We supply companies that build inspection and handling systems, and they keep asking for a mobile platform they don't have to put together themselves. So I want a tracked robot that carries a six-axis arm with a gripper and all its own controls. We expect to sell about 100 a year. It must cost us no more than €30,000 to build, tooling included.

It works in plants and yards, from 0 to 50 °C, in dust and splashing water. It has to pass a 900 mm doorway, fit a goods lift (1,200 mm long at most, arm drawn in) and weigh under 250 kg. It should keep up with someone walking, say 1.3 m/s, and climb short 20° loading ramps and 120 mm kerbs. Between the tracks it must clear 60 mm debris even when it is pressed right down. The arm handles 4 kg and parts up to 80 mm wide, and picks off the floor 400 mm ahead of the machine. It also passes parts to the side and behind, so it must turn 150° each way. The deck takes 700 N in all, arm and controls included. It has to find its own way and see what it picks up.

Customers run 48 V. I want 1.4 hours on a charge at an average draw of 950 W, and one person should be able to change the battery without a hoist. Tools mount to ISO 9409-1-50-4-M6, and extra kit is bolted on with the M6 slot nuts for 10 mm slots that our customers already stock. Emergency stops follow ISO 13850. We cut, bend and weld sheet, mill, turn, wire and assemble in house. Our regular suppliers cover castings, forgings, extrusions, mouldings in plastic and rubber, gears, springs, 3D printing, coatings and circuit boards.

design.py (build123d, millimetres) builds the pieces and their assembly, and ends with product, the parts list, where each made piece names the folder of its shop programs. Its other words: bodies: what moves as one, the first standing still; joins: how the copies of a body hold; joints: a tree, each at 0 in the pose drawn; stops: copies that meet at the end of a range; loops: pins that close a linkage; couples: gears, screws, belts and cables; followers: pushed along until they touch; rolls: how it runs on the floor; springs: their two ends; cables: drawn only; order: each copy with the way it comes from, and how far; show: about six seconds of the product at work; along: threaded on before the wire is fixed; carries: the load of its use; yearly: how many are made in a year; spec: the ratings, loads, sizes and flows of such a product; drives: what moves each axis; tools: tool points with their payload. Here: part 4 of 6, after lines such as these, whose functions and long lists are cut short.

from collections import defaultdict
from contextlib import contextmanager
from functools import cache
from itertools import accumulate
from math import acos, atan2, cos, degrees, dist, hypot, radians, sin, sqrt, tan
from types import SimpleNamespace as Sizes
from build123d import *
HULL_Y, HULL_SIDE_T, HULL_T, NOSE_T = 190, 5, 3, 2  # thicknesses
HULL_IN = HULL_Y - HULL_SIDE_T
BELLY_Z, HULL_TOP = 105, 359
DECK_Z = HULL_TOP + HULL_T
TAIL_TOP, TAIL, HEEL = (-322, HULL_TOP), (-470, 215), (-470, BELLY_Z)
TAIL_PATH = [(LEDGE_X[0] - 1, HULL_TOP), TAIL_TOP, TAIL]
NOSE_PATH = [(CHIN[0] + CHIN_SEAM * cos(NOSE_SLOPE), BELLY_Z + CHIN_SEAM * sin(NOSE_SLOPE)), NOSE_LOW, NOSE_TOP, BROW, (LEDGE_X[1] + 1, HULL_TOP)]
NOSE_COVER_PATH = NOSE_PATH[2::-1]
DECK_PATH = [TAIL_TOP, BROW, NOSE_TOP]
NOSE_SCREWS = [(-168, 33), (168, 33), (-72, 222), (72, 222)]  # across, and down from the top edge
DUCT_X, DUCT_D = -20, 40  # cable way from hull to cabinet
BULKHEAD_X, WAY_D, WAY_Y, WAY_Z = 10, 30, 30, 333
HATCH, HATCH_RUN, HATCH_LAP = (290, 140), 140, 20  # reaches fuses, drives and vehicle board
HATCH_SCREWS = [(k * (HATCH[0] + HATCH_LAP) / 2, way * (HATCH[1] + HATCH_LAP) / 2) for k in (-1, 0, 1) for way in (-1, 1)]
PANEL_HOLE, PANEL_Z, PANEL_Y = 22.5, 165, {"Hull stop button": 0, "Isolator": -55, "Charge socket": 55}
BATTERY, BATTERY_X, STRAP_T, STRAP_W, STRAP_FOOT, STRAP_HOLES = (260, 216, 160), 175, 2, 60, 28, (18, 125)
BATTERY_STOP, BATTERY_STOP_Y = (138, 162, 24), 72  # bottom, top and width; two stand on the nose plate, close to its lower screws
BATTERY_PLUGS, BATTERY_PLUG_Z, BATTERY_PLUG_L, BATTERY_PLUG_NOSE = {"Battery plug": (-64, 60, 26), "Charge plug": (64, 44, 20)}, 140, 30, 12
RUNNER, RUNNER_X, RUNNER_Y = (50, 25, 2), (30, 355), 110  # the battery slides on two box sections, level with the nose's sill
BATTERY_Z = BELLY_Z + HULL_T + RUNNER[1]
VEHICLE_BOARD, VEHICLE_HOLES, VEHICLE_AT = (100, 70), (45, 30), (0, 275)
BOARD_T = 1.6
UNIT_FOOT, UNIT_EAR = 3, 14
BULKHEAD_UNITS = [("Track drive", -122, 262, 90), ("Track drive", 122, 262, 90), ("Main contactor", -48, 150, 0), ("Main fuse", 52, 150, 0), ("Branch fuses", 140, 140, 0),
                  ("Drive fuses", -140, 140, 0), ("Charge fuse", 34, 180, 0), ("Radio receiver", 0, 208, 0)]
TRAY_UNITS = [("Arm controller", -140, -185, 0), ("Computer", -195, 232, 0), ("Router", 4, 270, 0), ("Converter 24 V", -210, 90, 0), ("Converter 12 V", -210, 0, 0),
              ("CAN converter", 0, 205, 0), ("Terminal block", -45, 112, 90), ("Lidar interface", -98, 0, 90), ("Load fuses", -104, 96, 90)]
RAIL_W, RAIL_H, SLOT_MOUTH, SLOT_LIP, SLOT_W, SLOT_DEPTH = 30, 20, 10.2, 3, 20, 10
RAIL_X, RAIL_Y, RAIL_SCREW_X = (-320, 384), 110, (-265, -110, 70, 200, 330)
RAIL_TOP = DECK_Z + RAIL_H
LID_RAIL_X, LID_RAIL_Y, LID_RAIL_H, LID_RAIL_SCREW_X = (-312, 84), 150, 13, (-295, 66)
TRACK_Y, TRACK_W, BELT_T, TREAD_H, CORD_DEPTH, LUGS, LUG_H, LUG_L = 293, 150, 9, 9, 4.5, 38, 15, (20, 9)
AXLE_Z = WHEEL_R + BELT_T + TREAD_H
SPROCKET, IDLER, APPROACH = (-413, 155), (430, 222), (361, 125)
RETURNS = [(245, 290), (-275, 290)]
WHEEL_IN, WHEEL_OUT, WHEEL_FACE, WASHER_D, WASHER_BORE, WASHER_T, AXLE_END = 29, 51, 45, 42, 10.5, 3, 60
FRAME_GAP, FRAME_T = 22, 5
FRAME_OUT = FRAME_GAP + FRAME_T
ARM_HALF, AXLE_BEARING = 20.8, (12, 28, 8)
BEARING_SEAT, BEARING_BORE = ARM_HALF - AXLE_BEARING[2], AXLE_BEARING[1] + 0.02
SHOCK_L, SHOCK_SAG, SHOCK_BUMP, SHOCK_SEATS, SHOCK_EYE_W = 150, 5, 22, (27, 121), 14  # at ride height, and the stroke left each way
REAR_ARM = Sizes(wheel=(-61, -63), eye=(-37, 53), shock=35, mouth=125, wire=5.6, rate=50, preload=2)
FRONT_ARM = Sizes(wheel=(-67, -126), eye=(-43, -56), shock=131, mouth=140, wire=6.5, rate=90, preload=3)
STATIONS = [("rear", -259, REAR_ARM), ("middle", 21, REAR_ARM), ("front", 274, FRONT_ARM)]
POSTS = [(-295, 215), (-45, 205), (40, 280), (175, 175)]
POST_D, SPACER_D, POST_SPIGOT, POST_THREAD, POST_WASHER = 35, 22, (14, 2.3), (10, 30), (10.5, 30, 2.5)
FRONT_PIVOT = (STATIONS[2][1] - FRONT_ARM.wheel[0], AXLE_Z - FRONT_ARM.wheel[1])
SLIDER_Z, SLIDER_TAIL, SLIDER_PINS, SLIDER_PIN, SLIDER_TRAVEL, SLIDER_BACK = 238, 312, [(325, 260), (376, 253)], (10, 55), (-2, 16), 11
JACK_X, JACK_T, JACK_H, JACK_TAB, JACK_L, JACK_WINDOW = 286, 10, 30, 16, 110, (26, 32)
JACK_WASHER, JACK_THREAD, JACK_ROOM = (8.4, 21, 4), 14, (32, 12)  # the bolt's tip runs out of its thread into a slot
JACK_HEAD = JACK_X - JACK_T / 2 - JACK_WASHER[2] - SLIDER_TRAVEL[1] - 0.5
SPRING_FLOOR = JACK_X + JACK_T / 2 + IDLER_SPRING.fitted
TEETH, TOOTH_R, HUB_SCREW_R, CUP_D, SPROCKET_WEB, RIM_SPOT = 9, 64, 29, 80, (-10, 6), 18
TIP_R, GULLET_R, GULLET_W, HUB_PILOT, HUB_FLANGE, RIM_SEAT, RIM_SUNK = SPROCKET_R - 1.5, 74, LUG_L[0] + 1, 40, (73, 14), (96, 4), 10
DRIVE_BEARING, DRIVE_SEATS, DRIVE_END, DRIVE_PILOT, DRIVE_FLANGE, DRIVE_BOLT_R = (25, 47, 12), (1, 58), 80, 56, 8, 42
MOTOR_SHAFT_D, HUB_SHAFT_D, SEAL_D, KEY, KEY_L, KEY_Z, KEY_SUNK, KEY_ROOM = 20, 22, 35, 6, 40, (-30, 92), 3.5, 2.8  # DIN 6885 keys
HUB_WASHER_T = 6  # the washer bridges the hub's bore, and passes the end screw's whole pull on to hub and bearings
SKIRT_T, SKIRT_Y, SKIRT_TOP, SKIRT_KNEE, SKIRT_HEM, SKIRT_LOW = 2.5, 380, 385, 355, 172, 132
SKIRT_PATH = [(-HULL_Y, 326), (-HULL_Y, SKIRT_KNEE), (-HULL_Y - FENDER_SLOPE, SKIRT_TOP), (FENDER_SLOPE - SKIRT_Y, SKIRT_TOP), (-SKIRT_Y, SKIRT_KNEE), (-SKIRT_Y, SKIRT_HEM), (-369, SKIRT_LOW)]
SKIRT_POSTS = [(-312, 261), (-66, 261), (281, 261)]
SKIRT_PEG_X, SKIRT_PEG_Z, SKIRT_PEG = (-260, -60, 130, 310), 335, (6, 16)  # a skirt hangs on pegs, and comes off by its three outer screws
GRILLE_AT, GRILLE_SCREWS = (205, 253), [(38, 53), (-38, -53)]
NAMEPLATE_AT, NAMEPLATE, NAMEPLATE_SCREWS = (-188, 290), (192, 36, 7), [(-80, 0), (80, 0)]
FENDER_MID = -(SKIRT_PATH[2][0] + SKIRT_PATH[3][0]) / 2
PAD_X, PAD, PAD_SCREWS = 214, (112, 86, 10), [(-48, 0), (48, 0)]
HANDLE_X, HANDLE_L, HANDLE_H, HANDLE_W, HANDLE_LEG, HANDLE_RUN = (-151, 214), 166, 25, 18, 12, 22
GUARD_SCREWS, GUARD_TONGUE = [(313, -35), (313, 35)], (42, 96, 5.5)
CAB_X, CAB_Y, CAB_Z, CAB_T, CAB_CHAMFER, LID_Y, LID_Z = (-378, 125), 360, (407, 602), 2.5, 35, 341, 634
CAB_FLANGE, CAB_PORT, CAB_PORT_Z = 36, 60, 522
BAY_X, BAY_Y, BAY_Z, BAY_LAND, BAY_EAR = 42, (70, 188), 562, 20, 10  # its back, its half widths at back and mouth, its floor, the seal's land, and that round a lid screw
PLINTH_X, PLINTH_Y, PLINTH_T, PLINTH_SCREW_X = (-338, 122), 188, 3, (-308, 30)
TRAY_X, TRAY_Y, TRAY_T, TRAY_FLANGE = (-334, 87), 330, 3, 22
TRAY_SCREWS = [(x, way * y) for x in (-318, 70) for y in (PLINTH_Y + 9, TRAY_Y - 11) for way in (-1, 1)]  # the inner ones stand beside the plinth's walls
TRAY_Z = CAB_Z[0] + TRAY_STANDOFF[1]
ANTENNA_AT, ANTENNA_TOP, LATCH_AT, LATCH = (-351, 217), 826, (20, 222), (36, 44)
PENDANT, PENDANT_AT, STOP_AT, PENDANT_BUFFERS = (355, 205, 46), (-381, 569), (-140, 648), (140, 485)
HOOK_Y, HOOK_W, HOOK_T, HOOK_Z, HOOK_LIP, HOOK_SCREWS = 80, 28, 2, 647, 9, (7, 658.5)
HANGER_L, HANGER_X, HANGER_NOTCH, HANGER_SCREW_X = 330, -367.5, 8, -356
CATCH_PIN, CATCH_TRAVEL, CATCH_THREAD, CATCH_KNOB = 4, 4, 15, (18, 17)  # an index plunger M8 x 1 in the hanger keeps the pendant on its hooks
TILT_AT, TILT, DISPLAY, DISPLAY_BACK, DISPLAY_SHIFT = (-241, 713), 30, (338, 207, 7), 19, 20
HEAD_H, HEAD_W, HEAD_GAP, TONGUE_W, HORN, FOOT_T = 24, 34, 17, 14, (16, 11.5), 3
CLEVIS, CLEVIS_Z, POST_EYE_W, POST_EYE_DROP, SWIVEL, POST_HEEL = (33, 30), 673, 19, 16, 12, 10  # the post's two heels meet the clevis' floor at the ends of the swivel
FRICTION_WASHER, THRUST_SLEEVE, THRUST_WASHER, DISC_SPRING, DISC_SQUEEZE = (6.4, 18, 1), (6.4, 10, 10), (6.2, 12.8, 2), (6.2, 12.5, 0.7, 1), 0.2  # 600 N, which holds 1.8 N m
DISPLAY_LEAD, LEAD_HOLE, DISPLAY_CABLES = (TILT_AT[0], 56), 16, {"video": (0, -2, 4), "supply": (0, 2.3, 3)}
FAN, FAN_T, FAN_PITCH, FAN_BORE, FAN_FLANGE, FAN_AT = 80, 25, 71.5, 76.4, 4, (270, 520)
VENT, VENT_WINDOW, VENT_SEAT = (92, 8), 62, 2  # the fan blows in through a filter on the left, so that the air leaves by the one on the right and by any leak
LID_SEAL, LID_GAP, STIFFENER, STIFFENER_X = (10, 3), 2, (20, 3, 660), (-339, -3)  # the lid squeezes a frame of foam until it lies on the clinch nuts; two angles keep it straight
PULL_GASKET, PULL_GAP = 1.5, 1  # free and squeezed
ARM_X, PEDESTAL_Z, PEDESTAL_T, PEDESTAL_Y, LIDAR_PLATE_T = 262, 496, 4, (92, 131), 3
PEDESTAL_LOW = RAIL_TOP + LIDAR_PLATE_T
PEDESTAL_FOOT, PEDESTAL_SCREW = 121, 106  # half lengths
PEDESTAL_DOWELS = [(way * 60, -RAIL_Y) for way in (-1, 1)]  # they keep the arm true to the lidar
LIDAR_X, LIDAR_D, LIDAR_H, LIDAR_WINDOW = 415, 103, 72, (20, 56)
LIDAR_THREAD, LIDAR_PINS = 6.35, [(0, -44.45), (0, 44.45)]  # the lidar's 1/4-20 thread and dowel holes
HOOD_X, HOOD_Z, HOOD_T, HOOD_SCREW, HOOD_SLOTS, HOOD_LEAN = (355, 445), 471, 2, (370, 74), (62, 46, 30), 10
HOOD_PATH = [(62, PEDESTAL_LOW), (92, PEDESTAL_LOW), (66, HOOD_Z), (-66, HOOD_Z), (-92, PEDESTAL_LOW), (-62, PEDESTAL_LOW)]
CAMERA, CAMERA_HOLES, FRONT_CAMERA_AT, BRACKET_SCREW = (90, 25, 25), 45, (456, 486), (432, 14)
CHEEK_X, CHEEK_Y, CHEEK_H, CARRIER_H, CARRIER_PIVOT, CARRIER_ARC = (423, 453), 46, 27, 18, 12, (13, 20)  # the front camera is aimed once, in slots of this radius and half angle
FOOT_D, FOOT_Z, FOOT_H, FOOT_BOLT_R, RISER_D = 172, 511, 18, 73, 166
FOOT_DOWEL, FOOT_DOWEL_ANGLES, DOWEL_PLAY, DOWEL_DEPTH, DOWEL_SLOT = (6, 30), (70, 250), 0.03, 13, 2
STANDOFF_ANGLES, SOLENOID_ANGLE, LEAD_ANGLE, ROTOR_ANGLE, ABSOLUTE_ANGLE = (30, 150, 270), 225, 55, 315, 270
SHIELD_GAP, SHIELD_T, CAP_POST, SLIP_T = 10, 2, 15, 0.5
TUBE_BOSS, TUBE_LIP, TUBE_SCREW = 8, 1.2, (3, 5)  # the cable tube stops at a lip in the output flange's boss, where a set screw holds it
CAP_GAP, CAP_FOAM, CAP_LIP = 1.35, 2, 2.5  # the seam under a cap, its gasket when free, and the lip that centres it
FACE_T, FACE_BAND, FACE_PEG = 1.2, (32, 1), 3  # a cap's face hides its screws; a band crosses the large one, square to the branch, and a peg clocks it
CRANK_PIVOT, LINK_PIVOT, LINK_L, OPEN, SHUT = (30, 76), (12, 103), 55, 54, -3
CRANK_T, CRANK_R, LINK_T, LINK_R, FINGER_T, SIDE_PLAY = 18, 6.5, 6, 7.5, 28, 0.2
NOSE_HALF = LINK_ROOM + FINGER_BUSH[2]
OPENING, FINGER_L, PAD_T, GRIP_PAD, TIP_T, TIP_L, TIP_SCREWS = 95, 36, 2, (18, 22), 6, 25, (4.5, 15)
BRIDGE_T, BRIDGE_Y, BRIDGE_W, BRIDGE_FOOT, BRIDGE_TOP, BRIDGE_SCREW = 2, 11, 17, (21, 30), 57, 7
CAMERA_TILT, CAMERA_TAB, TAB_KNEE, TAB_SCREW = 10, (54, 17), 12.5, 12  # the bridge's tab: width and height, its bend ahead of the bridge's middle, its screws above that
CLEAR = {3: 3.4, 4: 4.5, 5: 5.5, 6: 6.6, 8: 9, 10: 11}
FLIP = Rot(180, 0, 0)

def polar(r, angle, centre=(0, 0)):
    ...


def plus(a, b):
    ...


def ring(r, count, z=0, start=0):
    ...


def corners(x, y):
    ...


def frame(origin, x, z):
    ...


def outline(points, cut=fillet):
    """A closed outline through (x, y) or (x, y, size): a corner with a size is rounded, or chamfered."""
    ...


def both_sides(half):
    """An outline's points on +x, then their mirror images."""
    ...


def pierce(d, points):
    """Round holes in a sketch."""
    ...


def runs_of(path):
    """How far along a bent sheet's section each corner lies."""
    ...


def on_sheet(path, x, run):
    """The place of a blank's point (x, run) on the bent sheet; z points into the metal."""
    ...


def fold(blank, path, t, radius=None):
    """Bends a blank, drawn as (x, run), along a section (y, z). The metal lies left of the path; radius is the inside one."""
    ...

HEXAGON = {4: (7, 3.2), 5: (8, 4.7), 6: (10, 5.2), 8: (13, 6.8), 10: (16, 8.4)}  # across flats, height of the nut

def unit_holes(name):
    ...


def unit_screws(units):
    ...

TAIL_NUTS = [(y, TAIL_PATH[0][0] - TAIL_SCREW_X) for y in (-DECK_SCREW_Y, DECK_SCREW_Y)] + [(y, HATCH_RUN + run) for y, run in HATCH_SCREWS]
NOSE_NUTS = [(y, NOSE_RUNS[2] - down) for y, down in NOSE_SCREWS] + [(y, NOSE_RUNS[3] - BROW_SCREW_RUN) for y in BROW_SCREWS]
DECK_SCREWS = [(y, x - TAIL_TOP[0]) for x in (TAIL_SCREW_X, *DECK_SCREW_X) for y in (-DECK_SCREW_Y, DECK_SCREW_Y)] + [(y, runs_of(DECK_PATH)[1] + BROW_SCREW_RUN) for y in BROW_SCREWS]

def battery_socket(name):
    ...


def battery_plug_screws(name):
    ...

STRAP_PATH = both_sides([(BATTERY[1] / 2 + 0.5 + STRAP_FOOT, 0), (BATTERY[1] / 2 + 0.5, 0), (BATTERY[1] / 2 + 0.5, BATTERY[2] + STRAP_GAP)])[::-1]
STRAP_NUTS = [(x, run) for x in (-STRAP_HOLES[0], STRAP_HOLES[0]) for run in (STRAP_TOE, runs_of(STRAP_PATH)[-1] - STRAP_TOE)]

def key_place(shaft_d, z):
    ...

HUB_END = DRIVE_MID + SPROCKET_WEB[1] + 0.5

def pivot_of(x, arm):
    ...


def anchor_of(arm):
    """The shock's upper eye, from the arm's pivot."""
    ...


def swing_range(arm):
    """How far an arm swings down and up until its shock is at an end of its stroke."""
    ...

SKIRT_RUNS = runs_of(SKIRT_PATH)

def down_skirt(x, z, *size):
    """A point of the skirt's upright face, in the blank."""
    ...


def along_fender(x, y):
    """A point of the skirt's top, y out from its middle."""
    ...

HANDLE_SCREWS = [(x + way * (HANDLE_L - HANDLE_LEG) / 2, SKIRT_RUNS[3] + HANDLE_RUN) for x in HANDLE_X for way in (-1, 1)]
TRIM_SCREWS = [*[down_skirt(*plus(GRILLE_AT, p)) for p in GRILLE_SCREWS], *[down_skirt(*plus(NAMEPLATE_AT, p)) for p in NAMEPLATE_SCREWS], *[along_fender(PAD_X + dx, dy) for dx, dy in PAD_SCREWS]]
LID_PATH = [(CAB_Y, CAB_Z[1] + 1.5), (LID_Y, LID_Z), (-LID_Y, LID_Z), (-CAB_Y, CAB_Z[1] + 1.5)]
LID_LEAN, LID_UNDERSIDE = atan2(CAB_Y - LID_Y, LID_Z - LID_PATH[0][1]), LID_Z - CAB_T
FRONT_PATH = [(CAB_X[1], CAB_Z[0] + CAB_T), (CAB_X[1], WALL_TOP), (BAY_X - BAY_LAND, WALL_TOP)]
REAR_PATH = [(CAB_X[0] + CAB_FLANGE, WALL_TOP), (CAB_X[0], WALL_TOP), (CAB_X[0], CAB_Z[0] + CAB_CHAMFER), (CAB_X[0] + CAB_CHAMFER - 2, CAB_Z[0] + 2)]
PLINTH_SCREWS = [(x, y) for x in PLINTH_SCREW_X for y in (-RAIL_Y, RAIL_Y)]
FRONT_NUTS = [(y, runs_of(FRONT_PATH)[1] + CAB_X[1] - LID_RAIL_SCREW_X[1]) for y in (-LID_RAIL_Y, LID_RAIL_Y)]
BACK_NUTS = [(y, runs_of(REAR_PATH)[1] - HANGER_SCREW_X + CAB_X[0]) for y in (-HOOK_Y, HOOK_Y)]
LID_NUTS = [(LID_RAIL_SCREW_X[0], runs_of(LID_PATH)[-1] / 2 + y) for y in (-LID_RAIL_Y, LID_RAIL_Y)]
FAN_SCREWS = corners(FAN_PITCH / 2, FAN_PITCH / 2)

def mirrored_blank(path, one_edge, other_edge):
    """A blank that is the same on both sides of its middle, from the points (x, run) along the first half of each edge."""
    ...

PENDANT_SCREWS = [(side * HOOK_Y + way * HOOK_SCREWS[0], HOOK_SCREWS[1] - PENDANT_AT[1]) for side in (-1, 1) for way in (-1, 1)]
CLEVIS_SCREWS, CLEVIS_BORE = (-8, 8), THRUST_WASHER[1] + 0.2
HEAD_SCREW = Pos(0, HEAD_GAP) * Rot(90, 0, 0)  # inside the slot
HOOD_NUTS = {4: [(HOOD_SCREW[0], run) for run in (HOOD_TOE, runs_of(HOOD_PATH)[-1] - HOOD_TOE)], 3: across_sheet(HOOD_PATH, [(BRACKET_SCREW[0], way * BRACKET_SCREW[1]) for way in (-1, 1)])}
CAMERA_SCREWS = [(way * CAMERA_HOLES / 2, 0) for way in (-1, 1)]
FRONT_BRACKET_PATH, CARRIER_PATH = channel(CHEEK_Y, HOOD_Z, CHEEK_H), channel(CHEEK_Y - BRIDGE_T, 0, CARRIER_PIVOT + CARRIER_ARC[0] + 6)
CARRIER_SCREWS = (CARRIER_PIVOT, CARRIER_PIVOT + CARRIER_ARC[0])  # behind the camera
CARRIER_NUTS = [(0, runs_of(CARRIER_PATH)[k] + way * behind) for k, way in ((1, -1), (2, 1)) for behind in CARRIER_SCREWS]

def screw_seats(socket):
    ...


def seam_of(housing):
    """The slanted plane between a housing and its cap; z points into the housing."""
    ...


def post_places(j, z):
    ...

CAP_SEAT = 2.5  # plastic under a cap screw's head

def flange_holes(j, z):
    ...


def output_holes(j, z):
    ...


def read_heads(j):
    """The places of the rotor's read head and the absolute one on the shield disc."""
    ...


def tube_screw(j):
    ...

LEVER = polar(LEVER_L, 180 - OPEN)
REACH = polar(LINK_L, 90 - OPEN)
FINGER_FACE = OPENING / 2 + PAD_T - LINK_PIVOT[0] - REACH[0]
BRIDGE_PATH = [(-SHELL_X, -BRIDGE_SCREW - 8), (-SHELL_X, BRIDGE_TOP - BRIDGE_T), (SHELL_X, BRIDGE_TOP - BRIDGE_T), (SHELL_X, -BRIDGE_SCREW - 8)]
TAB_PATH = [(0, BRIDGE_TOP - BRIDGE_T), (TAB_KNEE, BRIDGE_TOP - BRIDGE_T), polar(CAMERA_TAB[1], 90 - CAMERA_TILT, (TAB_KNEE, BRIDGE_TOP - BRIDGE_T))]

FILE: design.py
@cache
def make_camera_bridge():
    """Two legs with wider feet, and a tab that is bent up from the front edge for the camera."""
    edge = [(BRIDGE_FOOT[0] / 2, 0, 2), (BRIDGE_FOOT[0] / 2, BRIDGE_FOOT[1], 2), (BRIDGE_W / 2, BRIDGE_FOOT[1] + 4, 2)]
    total, tab_end = runs_of(BRIDGE_PATH)[-1], runs_of(TAB_PATH)[-1]
    with BuildSketch() as blank:
        add(mirrored_blank(BRIDGE_PATH, edge, [(-x, *rest) for x, *rest in edge]))
        pierce(CLEAR[3], [(0, run) for near in (8, 8 + 2 * BRIDGE_SCREW) for run in (near, total - near)])
    with BuildSketch() as tab_blank:
        add(outline(both_sides([(CAMERA_TAB[0] / 2, 0), (CAMERA_TAB[0] / 2, tab_end, 3)])))
        pierce(CLEAR[3], [(x, TAB_KNEE + TAB_SCREW) for x, _ in CAMERA_SCREWS])
    with BuildPart() as tab:
        fold(tab_blank.sketch, TAB_PATH, BRIDGE_T)
    with BuildPart() as bridge:
        fold(blank.sketch, BRIDGE_PATH, BRIDGE_T)
        add(Rot(0, 0, -90) * tab.part)
    return bridge.part


# ---------------------------------------------------------------- where each copy sits, what it moves with, and in which order it goes in
places, bodies = defaultdict(list), defaultdict(list, hull=[])
joins, joints, stops, loops, couples, springs, followers, drives, cables, floor_wheels, benches = [], [], [], [], [], [], [], [], [], [], [[]]
X, Y, Z = Vector(1, 0, 0), Vector(0, 1, 0), Vector(0, 0, 1)
HERE, LENGTHWISE, CLEAR_OF_ALL, OUT_OF_HULL = Location(), Rot(0, 0, -90), 900, [0, 0, 500]


def rounded(v):
    return [round(c, 8) + 0 for c in v]


def point(at, *xyz):
    return rounded((at * Pos(*xyz)).position if xyz else at.position)


def way(at, *xyz):
    return rounded((at * Pos(*(xyz or (0, 0, 1)))).position - at.position)


def place(name, at, body="hull"):
    places[name].append(at)
    bodies[body].append(f"{name}-{len(places[name])}")
    return bodies[body][-1]


def step(copies, source=None, travel=CLEAR_OF_ALL, **words):
    benches[-1].append({"put": list(copies), **({"from": rounded(source), "travel": travel} if source is not None else {}), **words})


def fit(name, at, body="hull", source=None, travel=CLEAR_OF_ALL, **words):
    """Places a copy and brings it in, along its own z unless told otherwise."""
    copy = place(name, at, body)
    step([copy], None if words or not benches[-1] else way(at) if source is None else source, travel, **words)
    return copy


def fit_all(name, ats, body="hull", travel=60, then=()):
    """Screws, nuts and the like: those that come from one side go in at one step. then: the rest of their way, outward."""
    sides = defaultdict(list)
    for at in ats:
        sides[tuple(way(at))].append(place(name, at, body))
    for source, copies in sides.items():
        step(copies, **({"path": [rounded(Vector(*source) * travel), *then]} if then else {"source": source, "travel": travel}))
    return [copy for copies in sides.values() for copy in copies]


def fit_unit(parts, source=None, travel=CLEAR_OF_ALL, **words):
    """The parts (name, place, body) of one bought unit."""
    copies = [place(*part) for part in parts]
    step(copies, source, travel, **words)
    return copies


@contextmanager
def aside(name, source=None, travel=CLEAR_OF_ALL, **words):
    """What is fitted inside is built on a bench, and then brought in as one."""
    benches.append([])
    yield
    steps = benches.pop()
    benches[-1].append({"group": name, "steps": steps})
    step(["@" + name], source, travel, **words)


def far_face(path, t, points):
    return [on_sheet(path, *p) * Pos(0, 0, t) for p in points]


def clinch(sheet, d, seats, body="hull"):
    """The nuts are pressed in while the sheet is still flat and bare; here they go into the finished piece"""
    joins.extend([nut, sheet, "press"] for nut in fit_all(f"Clinch nut M{d}", seats, body, 8))


def clinched(name, at, seats, body="hull", source=None):
    """A sheet with its nuts. seats: {thread: places on the sheet}."""
    with aside(f"{name.lower()} with its nuts", way(at) if source is None else source):
        sheet = fit(name, at, body)
        for d, spots in seats.items():
            clinch(sheet, d, [at * spot for spot in spots], body)
    return sheet


def hinge(name, on, moves, at, axis, **words):
    joints.append({"name": name, "type": "hinge", "on": on, "moves": moves, "at": rounded(at), "axis": rounded(axis), **words})


def slide(name, on, moves, at, axis, **words):
    hinge(name, on, moves, at, axis, **{"type": "slide", **words})


def bearing(name, at, shaft, seat, shaft_body, seat_body, source, held=("press", "press")):
    """held: how the inner and the outer ring are fast, if they are; glue is retaining compound on a sliding fit."""
    inner, outer = fit_unit([(f"{name} inner ring", at, shaft_body), (f"{name} outer ring", at, seat_body)], source, 200)
    joins.extend(join for join in ([inner, shaft, held[0]], [outer, seat, held[1]]) if join[2])
    return inner, outer


def next_copy(name):
    return f"{name}-{len(places[name]) + 1}"


def across(side, xz, y):
    """A place on one side (1 left, -1 right), with z outward."""
    return Pos(xz[0], side * y, xz[1]) * Rot(-90 * side, 0, 0)


def upright(y, xz=(0, 0)):
    return Pos(xz[0], y, xz[1]) * Rot(90, 0, 0)


def sided(side, at):
    """A place on the right, or its like on the left."""
    image = lambda v: (v[0], -side * v[1], v[2])
    return frame(image(point(at)), image(way(at, 1, 0, 0)), image(way(at)))


def lay_hull():
    floor = fit("Hull floor", LENGTHWISE)
    runners = [fit("Battery runner", Pos(BATTERY_X, side * RUNNER_Y, BATTERY_Z - RUNNER[1] / 2) * Rot(90 - 90 * side, 0, 0), source=Z) for side in (-1, 1)]
    walls = [fit("Hull side", upright(side * (HULL_Y - HULL_SIDE_T / 2)), source=Y * side) for side in (-1, 1)]
    plates = [clinched("Bulkhead", BULKHEAD, {4: [Pos(*p, -HULL_T) * FLIP for p in unit_screws(BULKHEAD_UNITS)]}, source=Z),
              clinched("Tail plate", LENGTHWISE, {5: far_face(TAIL_PATH, HULL_T, TAIL_NUTS)}), clinched("Nose frame", LENGTHWISE, {5: far_face(NOSE_PATH, HULL_T, NOSE_NUTS)}, source=X + Z)]
    ledges = [fit("Deck ledge", Pos(0, 0, HULL_TOP - HULL_SIDE_T / 2) * turned, source=Z) for turned in (FLIP, HERE)]
    joins.extend([[plate, wall, "weld"] for plate in (floor, *plates) for wall in walls] + [[*pair, "weld"] for pair in zip(ledges, walls)])  # MIG; the ledges from below
    joins.extend([piece, floor, "weld"] for piece in (*plates[1:], *runners))  # tail and chin in one run each, watertight
    for side, wall in zip((-1, 1), walls):
        joins.extend([peg, wall, "press"] for peg in fit_all("Dowel pin %dx%d" % SKIRT_PEG, [across(side, (x, SKIRT_PEG_Z), HULL_IN) for x in SKIRT_PEG_X]))


def live_axle(side, xz, holder, holder_body, body):
    at = across(side, xz, TRACK_Y)
    axle = fit("Axle", at, body, travel=200)
    for end in (at, at * FLIP):
        bearing("Wheel bearing", end * Pos(0, 0, BEARING_SEAT), axle, holder, body, holder_body, way(end), ("press", "glue"))
    hinge(body, holder_body, body, at.position, Y)


def lay_tensioner(side, hand, plate):
    mid, body, along = side * TRACK_Y, f"{hand} tensioner", lambda x: frame((x, side * TRACK_Y, SLIDER_Z), Y, -X)
    with aside(body, Y * side):
        slider = fit("Idler slider", upright(mid, IDLER), body)
        pins = fit_all("Dowel pin %dx%d" % SLIDER_PIN, [across(side, p, TRACK_Y - SLIDER_PIN[1] / 2) for p in SLIDER_PINS], body, 100)
        live_axle(side, IDLER, slider, body, f"{hand} idler")
        spring = fit("Idler spring", along(SPRING_FLOOR), body, travel=100)
        with aside(f"{hand} jack", -X, 150):  # it catches its thread while the spring is still free
            fit(f"Hexagon bolt M8x{JACK_L}, nylon patch", along(JACK_HEAD), body)
            fit("Jack washer", along(JACK_HEAD + JACK_WASHER[2]), body, X, 150)
            jack = fit("Jack plate", along(JACK_X), source=X, travel=150)
            nuts = [fit("Nut M8, thread lock", along(JACK_X + JACK_T / 2 - SLIDER_TRAVEL[0] + k * HEXAGON[8][1]), body, X, 150) for k in (1, 2)]
    joins.extend([pin, slider, "press"] for pin in pins)
    slide(body, "hull", body, (IDLER[0], mid, IDLER[1]), X, range=list(SLIDER_TRAVEL))
    stops.extend({"joint": body, "at": end, "between": pair} for end, pair in zip(SLIDER_TRAVEL, ([nuts[0], jack], [pins[0], plate])))
    springs.append({"copy": spring, "from": [body, point(along(SPRING_FLOOR))], "to": ["hull", point(along(JACK_X + JACK_T / 2))]})


def lay_wheels(side, axles, outer):
    """The wheels on one side of the frame: {the body they turn with: copy}."""
    ends = [(body, across(side, xz, TRACK_Y) * (HERE if outer else FLIP), kind) for body, xz, kind in axles]
    layers = [[place(name or kind, end * Pos(0, 0, z), body) for body, end, kind in ends] for name, z in ((None, 0), ("Wheel washer", WHEEL_FACE), ("Axle nut, thread lock", WHEEL_FACE + WASHER_T))]
    for copies in layers:
        step(copies, way(ends[0][1]), 100)
    return {body: copy for (body, _, _), copy in zip(ends, layers[0])}

def lay_track_frame(side, hand):
    mid, out = side * TRACK_Y, Y * side
    at = lambda xz, y=0: across(side, xz, TRACK_Y + y)
    axles, bolts = [], []
    plate = fit("Frame plate", upright(mid - side * (FRAME_GAP + FRAME_T / 2)))
    fit_all("Frame spacer", [at(p) for p in POSTS], travel=200)
    for name, xz in (("approach roller", APPROACH), ("front return roller", RETURNS[0]), ("rear return roller", RETURNS[1])):
        with aside(f"{hand} {name} hub", out):
            live_axle(side, xz, fit("Roller hub", at(xz)), "hull", f"{hand} {name}")
        axles.append((f"{hand} {name}", xz, "Roller"))
    lay_tensioner(side, hand, plate)
    axles.append((f"{hand} idler", IDLER, "Idler wheel"))
    for name, x, arm in STATIONS:
        pivot, title = pivot_of(x, arm), f"{hand} {name}"
        eye, anchor, lever = plus(pivot, arm.eye), plus(pivot, anchor_of(arm)), f"{title} swing arm"
        along = Vector(cos(radians(arm.shock)), 0, sin(radians(arm.shock)))
        shock = frame((anchor[0], mid, anchor[1]), Y.cross(-along), -along)
        with aside(lever, out):
            holder = fit("Swing arm" if arm is REAR_ARM else "Front swing arm", upright(mid, pivot), lever)
            joins.extend([bush, holder, "press"] for bush in fit_all("Pivot bush", [at(pivot, ARM_HALF), at(pivot, -ARM_HALF) * FLIP], lever))
            fit("Pivot sleeve", at(pivot), travel=100)
            hinge(lever, "hull", lever, at(pivot).position, Y, range=swing_range(arm))
            live_axle(side, (x, AXLE_Z), holder, lever, f"{title} wheel")
            with aside(f"{title} shock", along):
                kind = "Shock" if arm is REAR_ARM else "Front shock"
                tube_, rod, spring = fit_unit([(f"{kind} body", shock, f"{title} shock"), (f"{kind} rod", shock, f"{title} shock rod"), (f"{kind} spring", shock * Pos(0, 0, SHOCK_SEATS[0]), f"{title} shock")])
                fit("Pivot sleeve", at(anchor), travel=100)
                fit("Shock sleeve", at(eye), lever, travel=100)
            fit("Hexagon bolt M8x55", at(eye, ARM_HALF), lever, travel=100)
            fit("Lock nut M8", at(eye, -ARM_HALF) * FLIP, lever, travel=100)
        hinge(f"{title} shock", "hull", f"{title} shock", shock.position, Y)
        slide(f"{title} shock rod", f"{title} shock", f"{title} shock rod", shock.position, along, range=[-SHOCK_SAG, SHOCK_BUMP])
        loops.append({"between": [f"{title} shock rod", lever], "at": point(at(eye)), "axis": rounded(Y)})
        springs.append({"copy": spring, "from": [f"{title} shock", point(shock, 0, 0, SHOCK_SEATS[0])], "to": [f"{title} shock rod", point(shock, 0, 0, SHOCK_SEATS[1])]})
        stops.extend({"joint": lever, "at": end, "between": [rod, tube_]} for end in swing_range(arm))
        axles.append((f"{title} wheel", (x, AXLE_Z), "Road wheel"))
        bolts += [anchor] if arm is FRONT_ARM else [pivot, anchor]
    with aside(f"{hand} outer plate", out):
        fit("Frame plate", upright(mid + side * (FRAME_GAP + FRAME_T / 2)))
        fit_all("Skirt post", [at(p, FRAME_OUT) for p in SKIRT_POSTS])
        fit_all("Cap screw M5x16", [at(p, FRAME_GAP) * FLIP for p in SKIRT_POSTS])
    fit_all("Hexagon bolt M8x65", [at(p, FRAME_OUT) for p in bolts], travel=120)
    fit_all("Lock nut M8", [at(p, -FRAME_OUT) * FLIP for p in bolts])
    fit("Hexagon bolt M8x75, thread lock", at(FRONT_PIVOT, FRAME_OUT), travel=120)
    fit("Pivot post", across(side, FRONT_PIVOT, HULL_Y), source=-out, travel=120)
    lay_wheels(side, axles, False)
    return axles


def lay_running_gear(side, hand):
    out, drive, turning, washer = Y * side, across(side, SPROCKET, HULL_IN), f"{hand} sprocket", POST_WASHER[2]
    fit_all("Frame post", [across(side, p, HULL_Y) for p in POSTS], travel=200)
    from_inside = (("Large washer M10", HULL_IN), ("Hexagon bolt M10x30, thread lock", HULL_IN - washer))
    for name, y in from_inside:
        fit_all(name, [across(side, p, y) * FLIP for p in POSTS], travel=125, then=[[30, 0, 0], OUT_OF_HULL])
    with aside(f"{hand} track frame", out):
        axles = lay_track_frame(side, hand)
    for name, y in (("Large washer M10", FRAME_OUT), ("Hexagon bolt M10x80, thread lock", FRAME_OUT + washer)):
        fit_all(name, [across(side, p, TRACK_Y + y) for p in POSTS], travel=250)
    for name, y in from_inside:
        fit_all(name, [across(side, FRONT_PIVOT, y) * FLIP], travel=125, then=[[-30, 0, 0], OUT_OF_HULL])
    motor = fit_unit([("Track gear motor", drive, "hull"), ("Track gear motor output", drive, turning)], path=[[0, -side * 45, 0], [184, 0, 0], [0, -side * 96, 0], OUT_OF_HULL] if side < 0 else
                     [[0, -side * 100, 0], [181, 0, 0], OUT_OF_HULL])
    with aside(f"{hand} drive shaft", out):
        housing = fit("Drive housing", drive)
        shaft = next_copy("Drive shaft")
        bearing("Drive bearing", drive * Pos(0, 0, DRIVE_SEATS[0]), shaft, housing, turning, "hull", -out)
        fit("Drive shaft", drive, turning, -out)
        fit("Bearing spacer", drive, turning)
        bearing("Drive bearing", drive * Pos(0, 0, DRIVE_SEATS[1]), shaft, housing, turning, "hull", out)
        fit("Key", drive * key_place(MOTOR_SHAFT_D, KEY_Z[0]), turning, travel=60)
        fit_all("Key", [drive * key_place(HUB_SHAFT_D, KEY_Z[1])], turning, KEY_SUNK + 0.5, then=[rounded(out * 100)])
        joins.append([fit("Shaft seal", drive * Pos(0, 0, DRIVE_END - 8), travel=200), housing, "press"])
    fit_all("Cap screw M8x25", [drive * p for p in ring(DRIVE_BOLT_R, 4, HULL_SIDE_T + DRIVE_FLANGE, 45)], travel=200)
    wheel = Pos(SPROCKET[0], side * TRACK_Y, SPROCKET[1]) * Rot(90, 0, 0) * Rot(0, 90 + 90 * side, 0)
    with aside(turning, out):
        fit("Sprocket hub", drive, turning)
        sprocket = fit("Sprocket", wheel, turning)
        fit_all("Cap screw M8x30", [wheel * p for p in ring(HUB_SCREW_R, 4, SPROCKET_WEB[1], 45)], turning, 120)
    fit("Sprocket washer", drive * Pos(0, 0, HUB_END), turning, travel=100)
    fit("Cap screw M10x25, thread lock", drive * Pos(0, 0, HUB_END + HUB_WASHER_T), turning, travel=100)
    track = fit("Track", upright(side * TRACK_Y), source=out)  # the endless band slides on before the outer wheels and the rim, with the idler drawn back by its jack
    wheels = lay_wheels(side, axles, True)
    fit("Sprocket rim", wheel, turning)
    fit_all("Cap screw M6x20", [wheel * p for p in ring(TOOTH_R, TEETH, WHEEL_OUT - RIM_SUNK, 90)], turning, 120)
    followers.append({"joint": f"{hand} tensioner", "between": [wheels[f"{hand} idler"], track], "toward": 1})
    hinge(turning, "hull", turning, drive.position, Y)
    drives.append({"joint": turning, "by": motor, "rated": 28, "peak": 84, "speed": 1020, "brake": True})
    couples.extend({"follows": body, "drive": turning, "between": [copy, sprocket], "belt": track} for body, copy in wheels.items())
    floor_wheels.extend([f"{hand} {name} wheel", wheels[f"{hand} {name} wheel"]] for name, _, _ in STATIONS)


def lay_skirt(side, hand):
    inside = lambda p: sided(side, on_sheet(SKIRT_PATH, *p) * Pos(0, 0, SKIRT_T))
    outside = lambda p: sided(side, on_sheet(SKIRT_PATH, *p) * FLIP)
    fender = Pos(0, side * FENDER_MID, 0)
    with aside(f"{hand} skirt", path=[[0, side * 16, 0], OUT_OF_HULL]):
        skirt = fit(f"{hand.title()} skirt", HERE)
        joins.append([fit(f"{hand.title()} edge trim", HERE, in_place="opened"), skirt, "glue"])
        for k, (name, middle) in enumerate([(f"{hand.title()} grille", down_skirt(*GRILLE_AT)), ("Nameplate", down_skirt(*NAMEPLATE_AT)), ("Step pad", along_fender(PAD_X, 0))]):
            with aside(f"{hand} trim {k + 1}", way(outside(middle))):
                trim = fit(name, outside(middle))
                joins.extend([insert, trim, "press"] for insert in fit_all("Threaded insert", [outside(p) * FLIP for p in TRIM_SCREWS[2 * k:2 * k + 2]]))  # melted in
        fit_all("Button screw M3x6, thread lock", [inside(p) for p in TRIM_SCREWS], travel=20)
        for x in HANDLE_X:
            at = outside((x, SKIRT_RUNS[3] + HANDLE_RUN))
            fit("Handle", at * Rot(90, 0, 0), source=way(at))
        fit_all("Button screw M5x12, thread lock", [inside(p) for p in HANDLE_SCREWS], travel=30)
        fit("Fender guard", fender, source=X)
        fit_all("Button screw M4x8, thread lock", [fender * Pos(*p, SKIRT_TOP - SKIRT_T - GUARD_TONGUE[2]) * FLIP for p in GUARD_SCREWS])
    fit_all("Button screw M5x12 zinc, thread lock", [outside(down_skirt(*p)) for p in SKIRT_POSTS])


def lay_units(base, units, in_hull=False):
    for name, x, y, angle in units:
        at, then = base * Pos(x, y) * Rot(0, 0, angle), [[0, x or 1, 0], OUT_OF_HULL] if in_hull else ()
        fit_all(name, [at], travel=80 if in_hull else 300, then=then)
        fit_all("Cap screw M4x10, thread lock", [at * Pos(*hole, UNIT_FOOT) for hole in unit_holes(name)], travel=80 if in_hull else 300, then=then)


def lay_hull_electrics():
    for name, y in PANEL_Y.items():
        at = frame((TAIL[0], y, PANEL_Z), Y, -X)
        fit(name, at)
        fit_all("Panel nut", [at * Pos(0, 0, -HULL_T) * FLIP], travel=250, then=[OUT_OF_HULL])
    fit_all("Bulkhead grommet", [BULKHEAD * Pos(y, WAY_Z, -HULL_T) for y in (-WAY_Y, WAY_Y)], then=[OUT_OF_HULL])
    lay_units(BULKHEAD, BULKHEAD_UNITS, True)
    holes = [BULKHEAD * Pos(*plus(VEHICLE_AT, p)) for p in corners(*VEHICLE_HOLES)]
    fit_all("Standoff M3x10", holes, then=[OUT_OF_HULL])
    fit("Vehicle board", BULKHEAD * Pos(*VEHICLE_AT, SHIELD_GAP), path=[[-40, 0, 0], OUT_OF_HULL])
    fit_all("Button screw M3x6, thread lock", [at * Pos(0, 0, SHIELD_GAP + BOARD_T) for at in holes], then=[OUT_OF_HULL])


def lay_battery():
    """The strap is screwed down from under the belly, and stays. The battery slides in under it through the nose, and is then plugged in, with the isolator off."""
    seat = Pos(BATTERY_X, 0, BATTERY_Z)
    with aside("padded strap", X):
        strap = clinched("Battery strap", seat, {5: far_face(STRAP_PATH, STRAP_T, STRAP_NUTS)})
        joins.append([fit("Battery pad", seat * Pos(0, 0, BATTERY[2]), source=-Z), strap, "glue"])
    fit_all("Cap screw M5x35, thread lock", [Pos(BATTERY_X + x, y, BELLY_Z) * FLIP for x, y in corners(*STRAP_HOLES)])
    fit("Battery", seat, source=X)
    for name in BATTERY_PLUGS:
        at = seat * battery_socket(name)
        fit(name, at)
        fit_all("Cap screw M4x12", [at * hole * Pos(0, 0, 4) for hole in battery_plug_screws(name)], travel=200)


def lay_covers():
    """Both, like the deck and the drive housings, are bedded on a film of sealant that isn't drawn"""
    with aside("nose plate", X):
        cover = fit("Nose plate", LENGTHWISE)
        joins.extend([stop, cover, "glue"] for stop in [fit("Battery stop", Pos(0, side * BATTERY_STOP_Y, 0), source=-X) for side in (-1, 1)])
    fit_all("Button screw M5x8 zinc, thread lock", [LENGTHWISE * at for at in far_face(NOSE_COVER_PATH, NOSE_T, NOSE_SCREWS)])
    hatch = LENGTHWISE * on_sheet(TAIL_PATH, 0, HATCH_RUN) * FLIP
    fit("Tail cover", hatch)
    fit_all("Button screw M5x8 zinc, thread lock", [hatch * Pos(*p, NOSE_T) for p in HATCH_SCREWS])


def slot_nuts(xs, y, top):
    for x in xs:
        fit("Slot nut", Pos(x, y, top - SLOT_LIP), source=X)


def lay_deck():
    fit("Deck", LENGTHWISE)
    fit_all("Button screw M5x10 zinc, thread lock", [LENGTHWISE * at for at in far_face(DECK_PATH, HULL_T, DECK_SCREWS)])
    fit("Deck cable seal", Pos(DUCT_X, 0, HULL_TOP))
    for y in (-RAIL_Y, RAIL_Y):
        with aside(f"deck rail at {y}", Z):
            bar = fit("Deck rail", Pos(0, y, DECK_Z))
            slot_nuts((*PLINTH_SCREW_X, ARM_X - PEDESTAL_SCREW, ARM_X + PEDESTAL_SCREW), y, RAIL_TOP)
            joins.append([fit("Rail cap", Pos(RAIL_X[1], y, DECK_Z), source=X), bar, "glue"])
        fit_all("Cap screw M5x20", [Pos(x, y, RAIL_TOP - SLOT_DEPTH) for x in RAIL_SCREW_X])


def lay_camera(name, at, body, behind):
    fit(name, at, body, way(at, 1, 0, 0))
    fit_all("Button screw M3x5, thread lock", [at * Pos(*p, -behind) * FLIP for p in CAMERA_SCREWS], body, 15)


def lay_sensors():
    with aside("lidar", Z):
        under = Pos(0, 0, RAIL_TOP)
        plate = fit("Lidar plate", under)
        joins.extend([pin, plate, "press"] for pin in fit_all("Dowel pin 4x8", [under * Pos(*plus((x, 0), p)) for x, p in ((LIDAR_X, LIDAR_PINS[0]), *[(ARM_X, p) for p in PEDESTAL_DOWELS])]))
        fit_unit([(name, Pos(LIDAR_X, 0, PEDESTAL_LOW)) for name in ("Lidar base", "Lidar window", "Lidar top")], Z)
        fit("Lidar screw, thread lock", under * Pos(LIDAR_X, 0) * FLIP)
        clinched("Lidar hood", HERE, {d: far_face(HOOD_PATH, HOOD_T, points) for d, points in HOOD_NUTS.items()})
        fit_all("Button screw M4x8, thread lock", [under * Pos(HOOD_SCREW[0], k * HOOD_SCREW[1]) * FLIP for k in (-1, 1)])
        fit("Front camera bracket", HERE)
        fit_all("Button screw M3x6, thread lock", [Pos(BRACKET_SCREW[0], k * BRACKET_SCREW[1], HOOD_Z + BRIDGE_T) for k in (-1, 1)])
        x, z = FRONT_CAMERA_AT
        with aside("front camera", X):
            clinched("Front camera carrier", frame((x, 0, z), Z, -X), {3: far_face(CARRIER_PATH, BRIDGE_T, CARRIER_NUTS)})
            lay_camera("Depth camera", frame((x, 0, z), Y, X), "hull", BRIDGE_T)
        fit_all("Button screw M3x6, thread lock", [across(side, (x - behind, z), CHEEK_Y) for side in (-1, 1) for behind in CARRIER_SCREWS])
    with aside("pedestal", Z):
        pedestal = fit("Pedestal", Pos(ARM_X, 0, 0))
        joins.append([fit("Pedestal web", frame((ARM_X, 0, 0), Y, X)), pedestal, "weld"])  # MIG
        with aside("arm riser", Z):
            riser = fit("Arm riser", Pos(ARM_X, 0, PEDESTAL_Z))
            joins.extend([pin, riser, "press"] for pin in fit_all("Dowel pin %dx%d" % FOOT_DOWEL, [Pos(*polar(FOOT_BOLT_R, a, (ARM_X, 0)), PEDESTAL_Z - PEDESTAL_T) for a in FOOT_DOWEL_ANGLES]))
        fit("Arm base", BASE_PLACE, source=Z)
        fit_all("Cap screw M8x40", [Pos(ARM_X, 0, FOOT_Z + FOOT_H - 9) * p for p in ring(FOOT_BOLT_R, 4, start=45)], travel=150)
        fit_all("Lock nut M8", [Pos(ARM_X, 0, PEDESTAL_Z - PEDESTAL_T) * p * FLIP for p in ring(FOOT_BOLT_R, 4, start=45)], travel=150)
    fit_all("Button screw M6x16", [Pos(ARM_X + x, y, PEDESTAL_LOW + PEDESTAL_T) for x, y in corners(PEDESTAL_SCREW, RAIL_Y)], travel=200)


def lay_cabinet():
    """It is fitted out and wired on a bench, and goes on and off as one: a driver reaches its four screws through the tray."""
    with aside("cabinet", Z):
        tub = fit("Cabinet tub", HERE)
        standoffs = [place("Tray standoff", Pos(*p, CAB_Z[0])) for p in TRAY_SCREWS]
        step(standoffs, -Z, 60)
        joins.extend([post, tub, "press"] for post in standoffs)
        with aside("front wall", X):
            front = fit("Cabinet front", LENGTHWISE)
            clinch(front, 5, [LENGTHWISE * on_sheet(FRONT_PATH, *p) * FLIP for p in FRONT_NUTS])
            bay = [fit("Bay wall", frame((0, 0, BAY_Z), Z, X), source=-Z), fit("Bay floor", Pos(0, 0, BAY_Z), source=-Z)]
            joins.extend([[*bay, "weld"], *[[sheet, front, "weld"] for sheet in bay]])
        walls = [front, clinched("Cabinet back", LENGTHWISE, {5: [on_sheet(REAR_PATH, *p) * FLIP for p in BACK_NUTS]}, source=-X)]
        joins.extend([sheet, tub, "weld"] for sheet in (*walls, fit("Cabinet plinth", HERE, source=-Z)))  # TIG
        fit("Plinth grommet", Pos(DUCT_X, 0, RAIL_TOP + PLINTH_T) * FLIP)
        fit("Floor cable seal", Pos(DUCT_X, 0, CAB_Z[0]))
        fit("Fan", FAN_PLACE * Pos(0, 0, FAN_T) * FLIP, path=[[60, 0, 0], OUT_OF_HULL])
        for side, length, flange in ((1, 16, FAN_FLANGE), (-1, 12, 0)):
            vent = frame((CAB_X[0], side * FAN_AT[0], FAN_AT[1]), Y, -X)
            fit("Vent filter", vent)
            fit_all(f"Button screw M4x{length}", [vent * Pos(*p, VENT_SEAT) for p in FAN_SCREWS])
            for p in FAN_SCREWS:
                fit_all("Lock nut M4", [vent * Pos(*p, -CAB_T - flange) * FLIP], travel=9, then=[[0, p[0] / 3, 0], [60, 0, 0], OUT_OF_HULL])
        for name, at in (("Pendant socket", SOCKET_PLACE), ("Cabinet stop button", CAB_STOP_PLACE)):
            fit(name, at)
            fit_all("Panel nut", [at * Pos(0, 0, -CAB_T) * FLIP], then=[OUT_OF_HULL])
        joins.extend([buffer, walls[1], "glue"] for buffer in [fit("Pendant buffer", frame((CAB_X[0], k * PENDANT_BUFFERS[0], PENDANT_BUFFERS[1]), Y, X), source=-X) for k in (-1, 1)])
        fit("Port cable seal", frame((CAB_X[1] - CAB_T, 0, CAB_PORT_Z), Y, X), source=-X, travel=60)
        with aside("tray", Z):
            clinch(fit("Cabinet tray", LENGTHWISE), 4, [Pos(*p, TRAY_Z) * FLIP for p in unit_screws(TRAY_UNITS)])
            lay_units(Pos(0, 0, TRAY_Z + TRAY_T), TRAY_UNITS)
        fit_all("Button screw M5x8 zinc, thread lock", [Pos(*p, TRAY_Z + TRAY_T) for p in TRAY_SCREWS], travel=400)
        joins.append([fit("Lid seal", HERE), tub, "glue"])
    fit_all("Cap screw M6x12, thread lock", [Pos(*p, RAIL_TOP + PLINTH_T) for p in PLINTH_SCREWS], travel=400)
    fit_all("Blanking plug", [Pos(*p, CAB_Z[0]) for p in PLINTH_SCREWS], travel=400)
    with aside("lid", Z):
        lid = fit("Cabinet lid", HERE)
        clinch(lid, 5, far_face(LID_PATH, CAB_T, LID_NUTS))
        for x, turned in zip(STIFFENER_X, (HERE, Rot(0, 0, 180))):  # structural adhesive, which leaves no mark on the top
            at = Pos(x, 0, LID_UNDERSIDE) * turned * frame((0, -STIFFENER[2] / 2, 0), X, Y)
            joins.append([fit("Lid stiffener", at, source=-Z), lid, "glue"])
        fit("Lid cable seal", Pos(*DISPLAY_LEAD, LID_UNDERSIDE))
        for k in (-1, 1):
            joins.append([fit("Pull gasket", Pos(LATCH_AT[0], k * LATCH_AT[1], LID_Z)), lid, "glue"])
            joins.append([fit("Lid pull", Pos(LATCH_AT[0], k * LATCH_AT[1], LID_Z + PULL_GAP)), lid, "snap"])
            fit("Antenna", Pos(ANTENNA_AT[0], k * ANTENNA_AT[1], LID_Z))
            fit("Nut M8", Pos(ANTENNA_AT[0], k * ANTENNA_AT[1], LID_UNDERSIDE) * FLIP)
        fit("Display foot", Pos(TILT_AT[0], 0, LID_Z))
        fit("Display clevis", CLEVIS_PLACE, source=Z)
        fit_all("Cap screw M5x16", [Pos(TILT_AT[0], y, LID_UNDERSIDE) * FLIP for y in CLEVIS_SCREWS])
    for y in (-LID_RAIL_Y, LID_RAIL_Y):
        fit("Lid rail", Pos(0, y, LID_Z))
        fit_all("Button screw M5x12, thread lock", [Pos(x, y, LID_Z + LID_RAIL_H - SLOT_DEPTH) for x in LID_RAIL_SCREW_X])


def lay_pendant():
    catch = frame((HANGER_X + HOOK_T, 0, HOOK_Z), Y, X)
    with aside("pendant hanger", -X):
        hanger = fit("Pendant hanger", LENGTHWISE)
        fit("Catch nut", catch * Pos(0, 0, -HOOK_T) * FLIP)
        plunger = fit_unit([("Pendant catch", catch, "hull"), ("Pendant catch pin", catch, "pendant catch")], X, 60)
    fit_all("Button screw M5x12, thread lock", [Pos(HANGER_SCREW_X, y, LID_Z + HOOK_T) for y in (-HOOK_Y, HOOK_Y)])
    with aside("pendant", Z, aside={plunger[1]: [CATCH_TRAVEL, 0, 0]}):
        fit_unit([*[(name, PENDANT_PLACE, "pendant") for name in ("Pendant back", "Pendant bumper", "Pendant face")],
                  ("Pendant stop button", PENDANT_PLACE * Pos(-STOP_AT[0], STOP_AT[1] - PENDANT_AT[1], PENDANT[2]), "pendant")])
        hooks = [fit("Pendant hook", Pos(0, y, 0) * LENGTHWISE, "pendant", X) for y in (-HOOK_Y, HOOK_Y)]
        fit_all("Button screw M4x8, thread lock", [PENDANT_PLACE * Pos(*p, -HOOK_T) * FLIP for p in PENDANT_SCREWS], "pendant")
    slide("pendant catch", "hull", "pendant catch", catch.position, X, range=[0, CATCH_TRAVEL], holds_by=plunger)
    slide("pendant", "hull", "pendant", PENDANT_PLACE.position, Z, range=[0, PENDANT[1]], comes_out=True, holds_by="hand", after={"pendant catch": CATCH_TRAVEL})
    stops.extend([*[{"joint": "pendant catch", "at": end, "between": plunger} for end in (0, CATCH_TRAVEL)], {"joint": "pendant", "at": 0, "between": [hooks[0], hanger]}])


def spring_pair(at, body):
    """Two disc springs, rim to rim on a place; it gives the place of the head or nut that squeezes them."""
    rims = at * Pos(0, 0, DISC_SPRING[3] - DISC_SQUEEZE)
    for spring in (rims * FLIP, rims):
        fit("Disc spring", spring, body, way(at), 60)
    return rims * Pos(0, 0, DISC_SPRING[3] - DISC_SQUEEZE)

def lay_display():
    """Each knuckle keeps its setting between two friction washers, which disc springs press."""
    post = fit("Display post", upright(0, TILT_AT), "display post", Z)
    lower = [fit("Friction washer", CLEVIS_PLACE * turned * Pos(0, 0, POST_EYE_W / 2), source=Y, travel=60) for turned in (FLIP, HERE)]
    thrust = CLEVIS_PLACE * Pos(0, 0, POST_EYE_W / 2 + FRICTION_WASHER[2])
    fit("Thrust washer", thrust, travel=60)
    fit("Button screw M6x30, thread lock", spring_pair(thrust * Pos(0, 0, THRUST_WASHER[2]), "hull"), travel=60)
    hinge("display swivel", "hull", "display post", CLEVIS_PLACE.position, X, range=[-SWIVEL, SWIVEL], holds_by=[lower[1], post])
    stops.extend({"joint": "display swivel", "at": k * SWIVEL, "between": [post, "Display clevis-1"]} for k in (-1, 1))
    tilted = upright(0, TILT_AT) * Rot(0, 0, TILT)
    washers = fit_all("Friction washer", [tilted * turned * Pos(0, 0, TONGUE_W / 2) for turned in (HERE, FLIP)], "display")
    with aside("display", way(tilted, 0, 1, 0)):
        fit("Display", DISPLAY_PLACE, "display")
        head = fit("Display head", tilted, "display", way(tilted, 0, -1, 0))
        fit("Countersunk screw M6x16, thread lock", tilted * HEAD_SCREW, "display")
    fit("Cap screw M6x45 zinc", tilted * Pos(0, 0, HEAD_W / 2), "display", travel=80)
    sleeve = tilted * FLIP * Pos(0, 0, TONGUE_W / 2 + FRICTION_WASHER[2])
    fit("Thrust sleeve", sleeve, "display", travel=60)
    fit("Lock nut M6", spring_pair(sleeve * Pos(0, 0, THRUST_SLEEVE[2]), "display"), "display", travel=60)
    limit = round(degrees(atan2(*HORN) - acos(HEAD_GAP / hypot(*HORN))), 1)
    hinge("display tilt", "display post", "display", tilted.position, Y, range=[-limit, limit], holds_by=[washers[1], post])
    stops.extend({"joint": "display tilt", "at": k * limit, "between": [head, post]} for k in (-1, 1))


def lay_joint(name, housing, pieces, seal, at, socket, body, output_body):
    """One joint, built from its reducer outward. at: its core; socket: the one that takes its output flange."""
    j, rotor_body = housing.core, f"{name} rotor"
    part, out, front, rear = lambda word: f"{j.name} {word}", socket * Pos(0, 0, -j.floor), Vector(way(at)), -Vector(way(at))
    shell = fit(pieces[0], at, body)
    with aside(f"{name} core", front):
        _, output, generator = fit_unit([(part("reducer"), at, body), (part("reducer output"), out, output_body), (part("wave generator"), at, rotor_body)])
        with aside(f"{name} rotor", rear):
            shaft = fit(part("rotor shaft"), at, rotor_body)
            rotor = fit(part("motor rotor"), at, rotor_body, rear)
            _, outer = bearing(part("rotor bearing"), at * Pos(0, 0, j.wall_top - j.bearing[2]), shaft, None, rotor_body, body, rear, ("press", None))
        with aside(f"{name} stator", rear):
            carrier = fit(part("motor carrier"), at, body)
            sleeve = fit(part("lead sleeve"), at * Pos(*polar(j.lead_r, LEAD_ANGLE), j.wall_top), body, rear)
            stator = fit(part("motor stator"), at, body)
        clutch, star = (fit(part(word), at * Pos(0, 0, j.star_top - j.star_t) * Rot(0, 0, SOLENOID_ANGLE), rotor_body, rear) for word in ("tolerance ring", "star wheel"))
        code = fit(part("rotor encoder ring"), at, rotor_body, rear)
        bearing(part("tube bearing"), at * Pos(0, 0, j.shaft_end), None, shaft, output_body, rotor_body, rear, (None, "press"))
        fit_all("Standoff M3x10", [at * p * FLIP for p in post_places(j, j.back)], body)
        with aside(f"{name} shield", rear):
            shield = fit(part("shield disc"), at * Pos(0, 0, j.shield_low), body)
            heads = [fit(f"{kind} encoder read head", at * Pos(0, 0, j.shield_low) * seat, body) for kind, seat in zip(("Rotor", "Absolute"), read_heads(j))]
            brake = at * Pos(*polar(j.pin_r, SOLENOID_ANGLE), j.shield_low)
            coil, pin = fit_unit([(part("brake solenoid"), brake, body), (part("brake pin"), brake, f"{name} brake")], rear)
        fit_all("Standoff M3x10", [at * p * FLIP for p in post_places(j, j.shield_low)], body)
    fit_all("Cap screw M%dx%d" % j.bolts[:2], [at * p for p in flange_holes(j, j.flange_t)], body)
    fit(part("output flange"), out, output_body)
    fit_all("Cap screw M%dx%d" % j.output_bolts[:2], [out * p for p in output_holes(j, j.floor - j.output_bolts[0] - 0.5)], output_body)
    fit(seal, socket, output_body, in_place="opened")
    with aside(f"{name} cable tube", rear):
        liner = fit(part("cable tube"), out, output_body)
        scale = fit(part("absolute encoder ring"), out, output_body, rear)
    fit("Set screw M%dx%d, thread lock" % TUBE_SCREW, out * tube_screw(j) * Pos(0, 0, -0.015), output_body, travel=20)
    fit(part("drive board"), at * Pos(0, 0, j.board_z) * FLIP, body)
    fit_all("Standoff M3x15", [at * p * FLIP for p in post_places(j, j.board_face)], body)
    joins.extend([[shaft, generator, "press"], [rotor, shaft, "glue"], [stator, carrier, "glue"], [sleeve, carrier, "glue"], [clutch, shaft, "press"], [star, clutch, "press"], [code, shaft, "glue"],
                  [outer, carrier, "glue"], [scale, liner, "glue"], *[[head, shield, "glue"] for head in heads]])
    return Sizes(name=name, housing=housing, at=at, body=body, output_body=output_body, motor=[stator, rotor], gears=[generator, output], brake=[coil, pin], brake_at=brake, shell=shell, cap=pieces[1])


def close_joint(axis):
    """The cap goes on when the leads of the whole arm are threaded and plugged."""
    j, at, rear = axis.housing.core, axis.at, -Vector(way(axis.at))
    joins.append([fit(f"{j.name} cap gasket", at * seam_of(axis.housing) * Pos(0, 0, -CAP_FOAM), axis.body, rear, 60), axis.shell, "glue"])
    cap = fit(axis.cap, at, axis.body, rear, 60)
    fit_all("Button screw M3x8, thread lock", [at * p * FLIP for p in post_places(j, j.cap_post - CAP_SEAT)], axis.body)
    joins.append([fit(f"{j.name} cap face", at * Pos(0, 0, axis.housing.end + FACE_T) * FLIP, axis.body, rear, 60), cap, "glue"])  # transfer tape: it is peeled off for service


def close_socket(socket, at, body, cover):
    fit_all("Countersunk screw M%dx%d" % socket.screws[:2], [at * p for p in screw_seats(socket)], body, 20)
    fit(cover, at, body, in_place="opened")


def bushed(name, at, body, seats, source):
    """A piece of the gripper with its bushes pressed in; seats: the mouths of their holes."""
    with aside(f"{next_copy(name)} with its bushes", source):
        piece = fit(name, at, body)
        joins.extend([bush, piece, "press"] for bush in fit_all("Finger bush", [at * seat for seat in seats], body))
    return piece


def both_faces(points, t):
    return [Pos(*p) * turned * Pos(0, 0, t / 2) for p in points for turned in (HERE, FLIP)]


def lay_finger(name, at):
    """A crank, with its finger pinned on, is slid into the yoke's slot."""
    crank, finger, outward = f"{name} crank", f"{name} finger", way(at, 1, 0, 0)
    knuckle, heel, toe = plus(LINK_PIVOT, REACH), plus(CRANK_PIVOT, REACH), plus(CRANK_PIVOT, LEVER)
    with aside(finger, outward):
        lever = bushed("Finger crank", at * Pos(*CRANK_PIVOT) * Rot(0, 0, 90 - OPEN), crank, both_faces([(0, 0), (LINK_L, 0)], CRANK_T), None)
        joins.append([fit("Dowel pin 5x18", at * Pos(*toe, -CRANK_T / 2), crank), lever, "press"])
        fork = bushed("Finger", at * Pos(*knuckle), finger, both_faces([(0, 0)], FINGER_T), way(at, 0, 1, 0))
        joins.append([fit("Dowel pin 5x28", at * Pos(*heel, -FINGER_T / 2), finger), fork, "press"])
        seat = at * frame(plus(knuckle, (FINGER_FACE + TIP_T, 0)), Z, -X)
        tip = fit("Fingertip", seat, finger)
        fit_all("Button screw M3x12, thread lock", [seat * Pos(k * TIP_SCREWS[0], TIP_SCREWS[1], -7) * FLIP for k in (-1, 1)], finger)
        joins.append([fit("Finger pad", seat * Pos(0, FINGER_L - GRIP_PAD[1] / 2, TIP_T), finger), tip, "glue"])
    hinge(crank, "hand", crank, point(at, *CRANK_PIVOT, 0), way(at))
    hinge(f"{name} link", "hand", f"{name} link", point(at, *LINK_PIVOT, 0), way(at))
    hinge(finger, f"{name} link", finger, point(at, *knuckle, 0), way(at))
    loops.extend([{"between": [crank, finger], "at": point(at, *heel, 0), "axis": way(at)},
                  {"between": ["yoke", crank], "type": "slot", "at": point(at, *toe, 0), "axis": way(at), "along": way(at, 1, 0, 0)}])


def lay_links(name, at):
    """One plate brings its two pins through the nose and the finger; the other is pressed on."""
    link, layer = f"{name} link", NOSE_HALF + 0.3 + LINK_T / 2
    with aside(link, way(at, 0, 0, -1)):
        plates = [fit("Finger link", at * Pos(*LINK_PIVOT, -layer), link)]
        pins = fit_all("Dowel pin 5x40", [at * Pos(*p, -20) for p in (LINK_PIVOT, plus(LINK_PIVOT, REACH))], link)
    plates.append(fit("Finger link", at * Pos(*LINK_PIVOT, layer), link))
    joins.extend([pin, plate, "press"] for pin in pins for plate in plates)
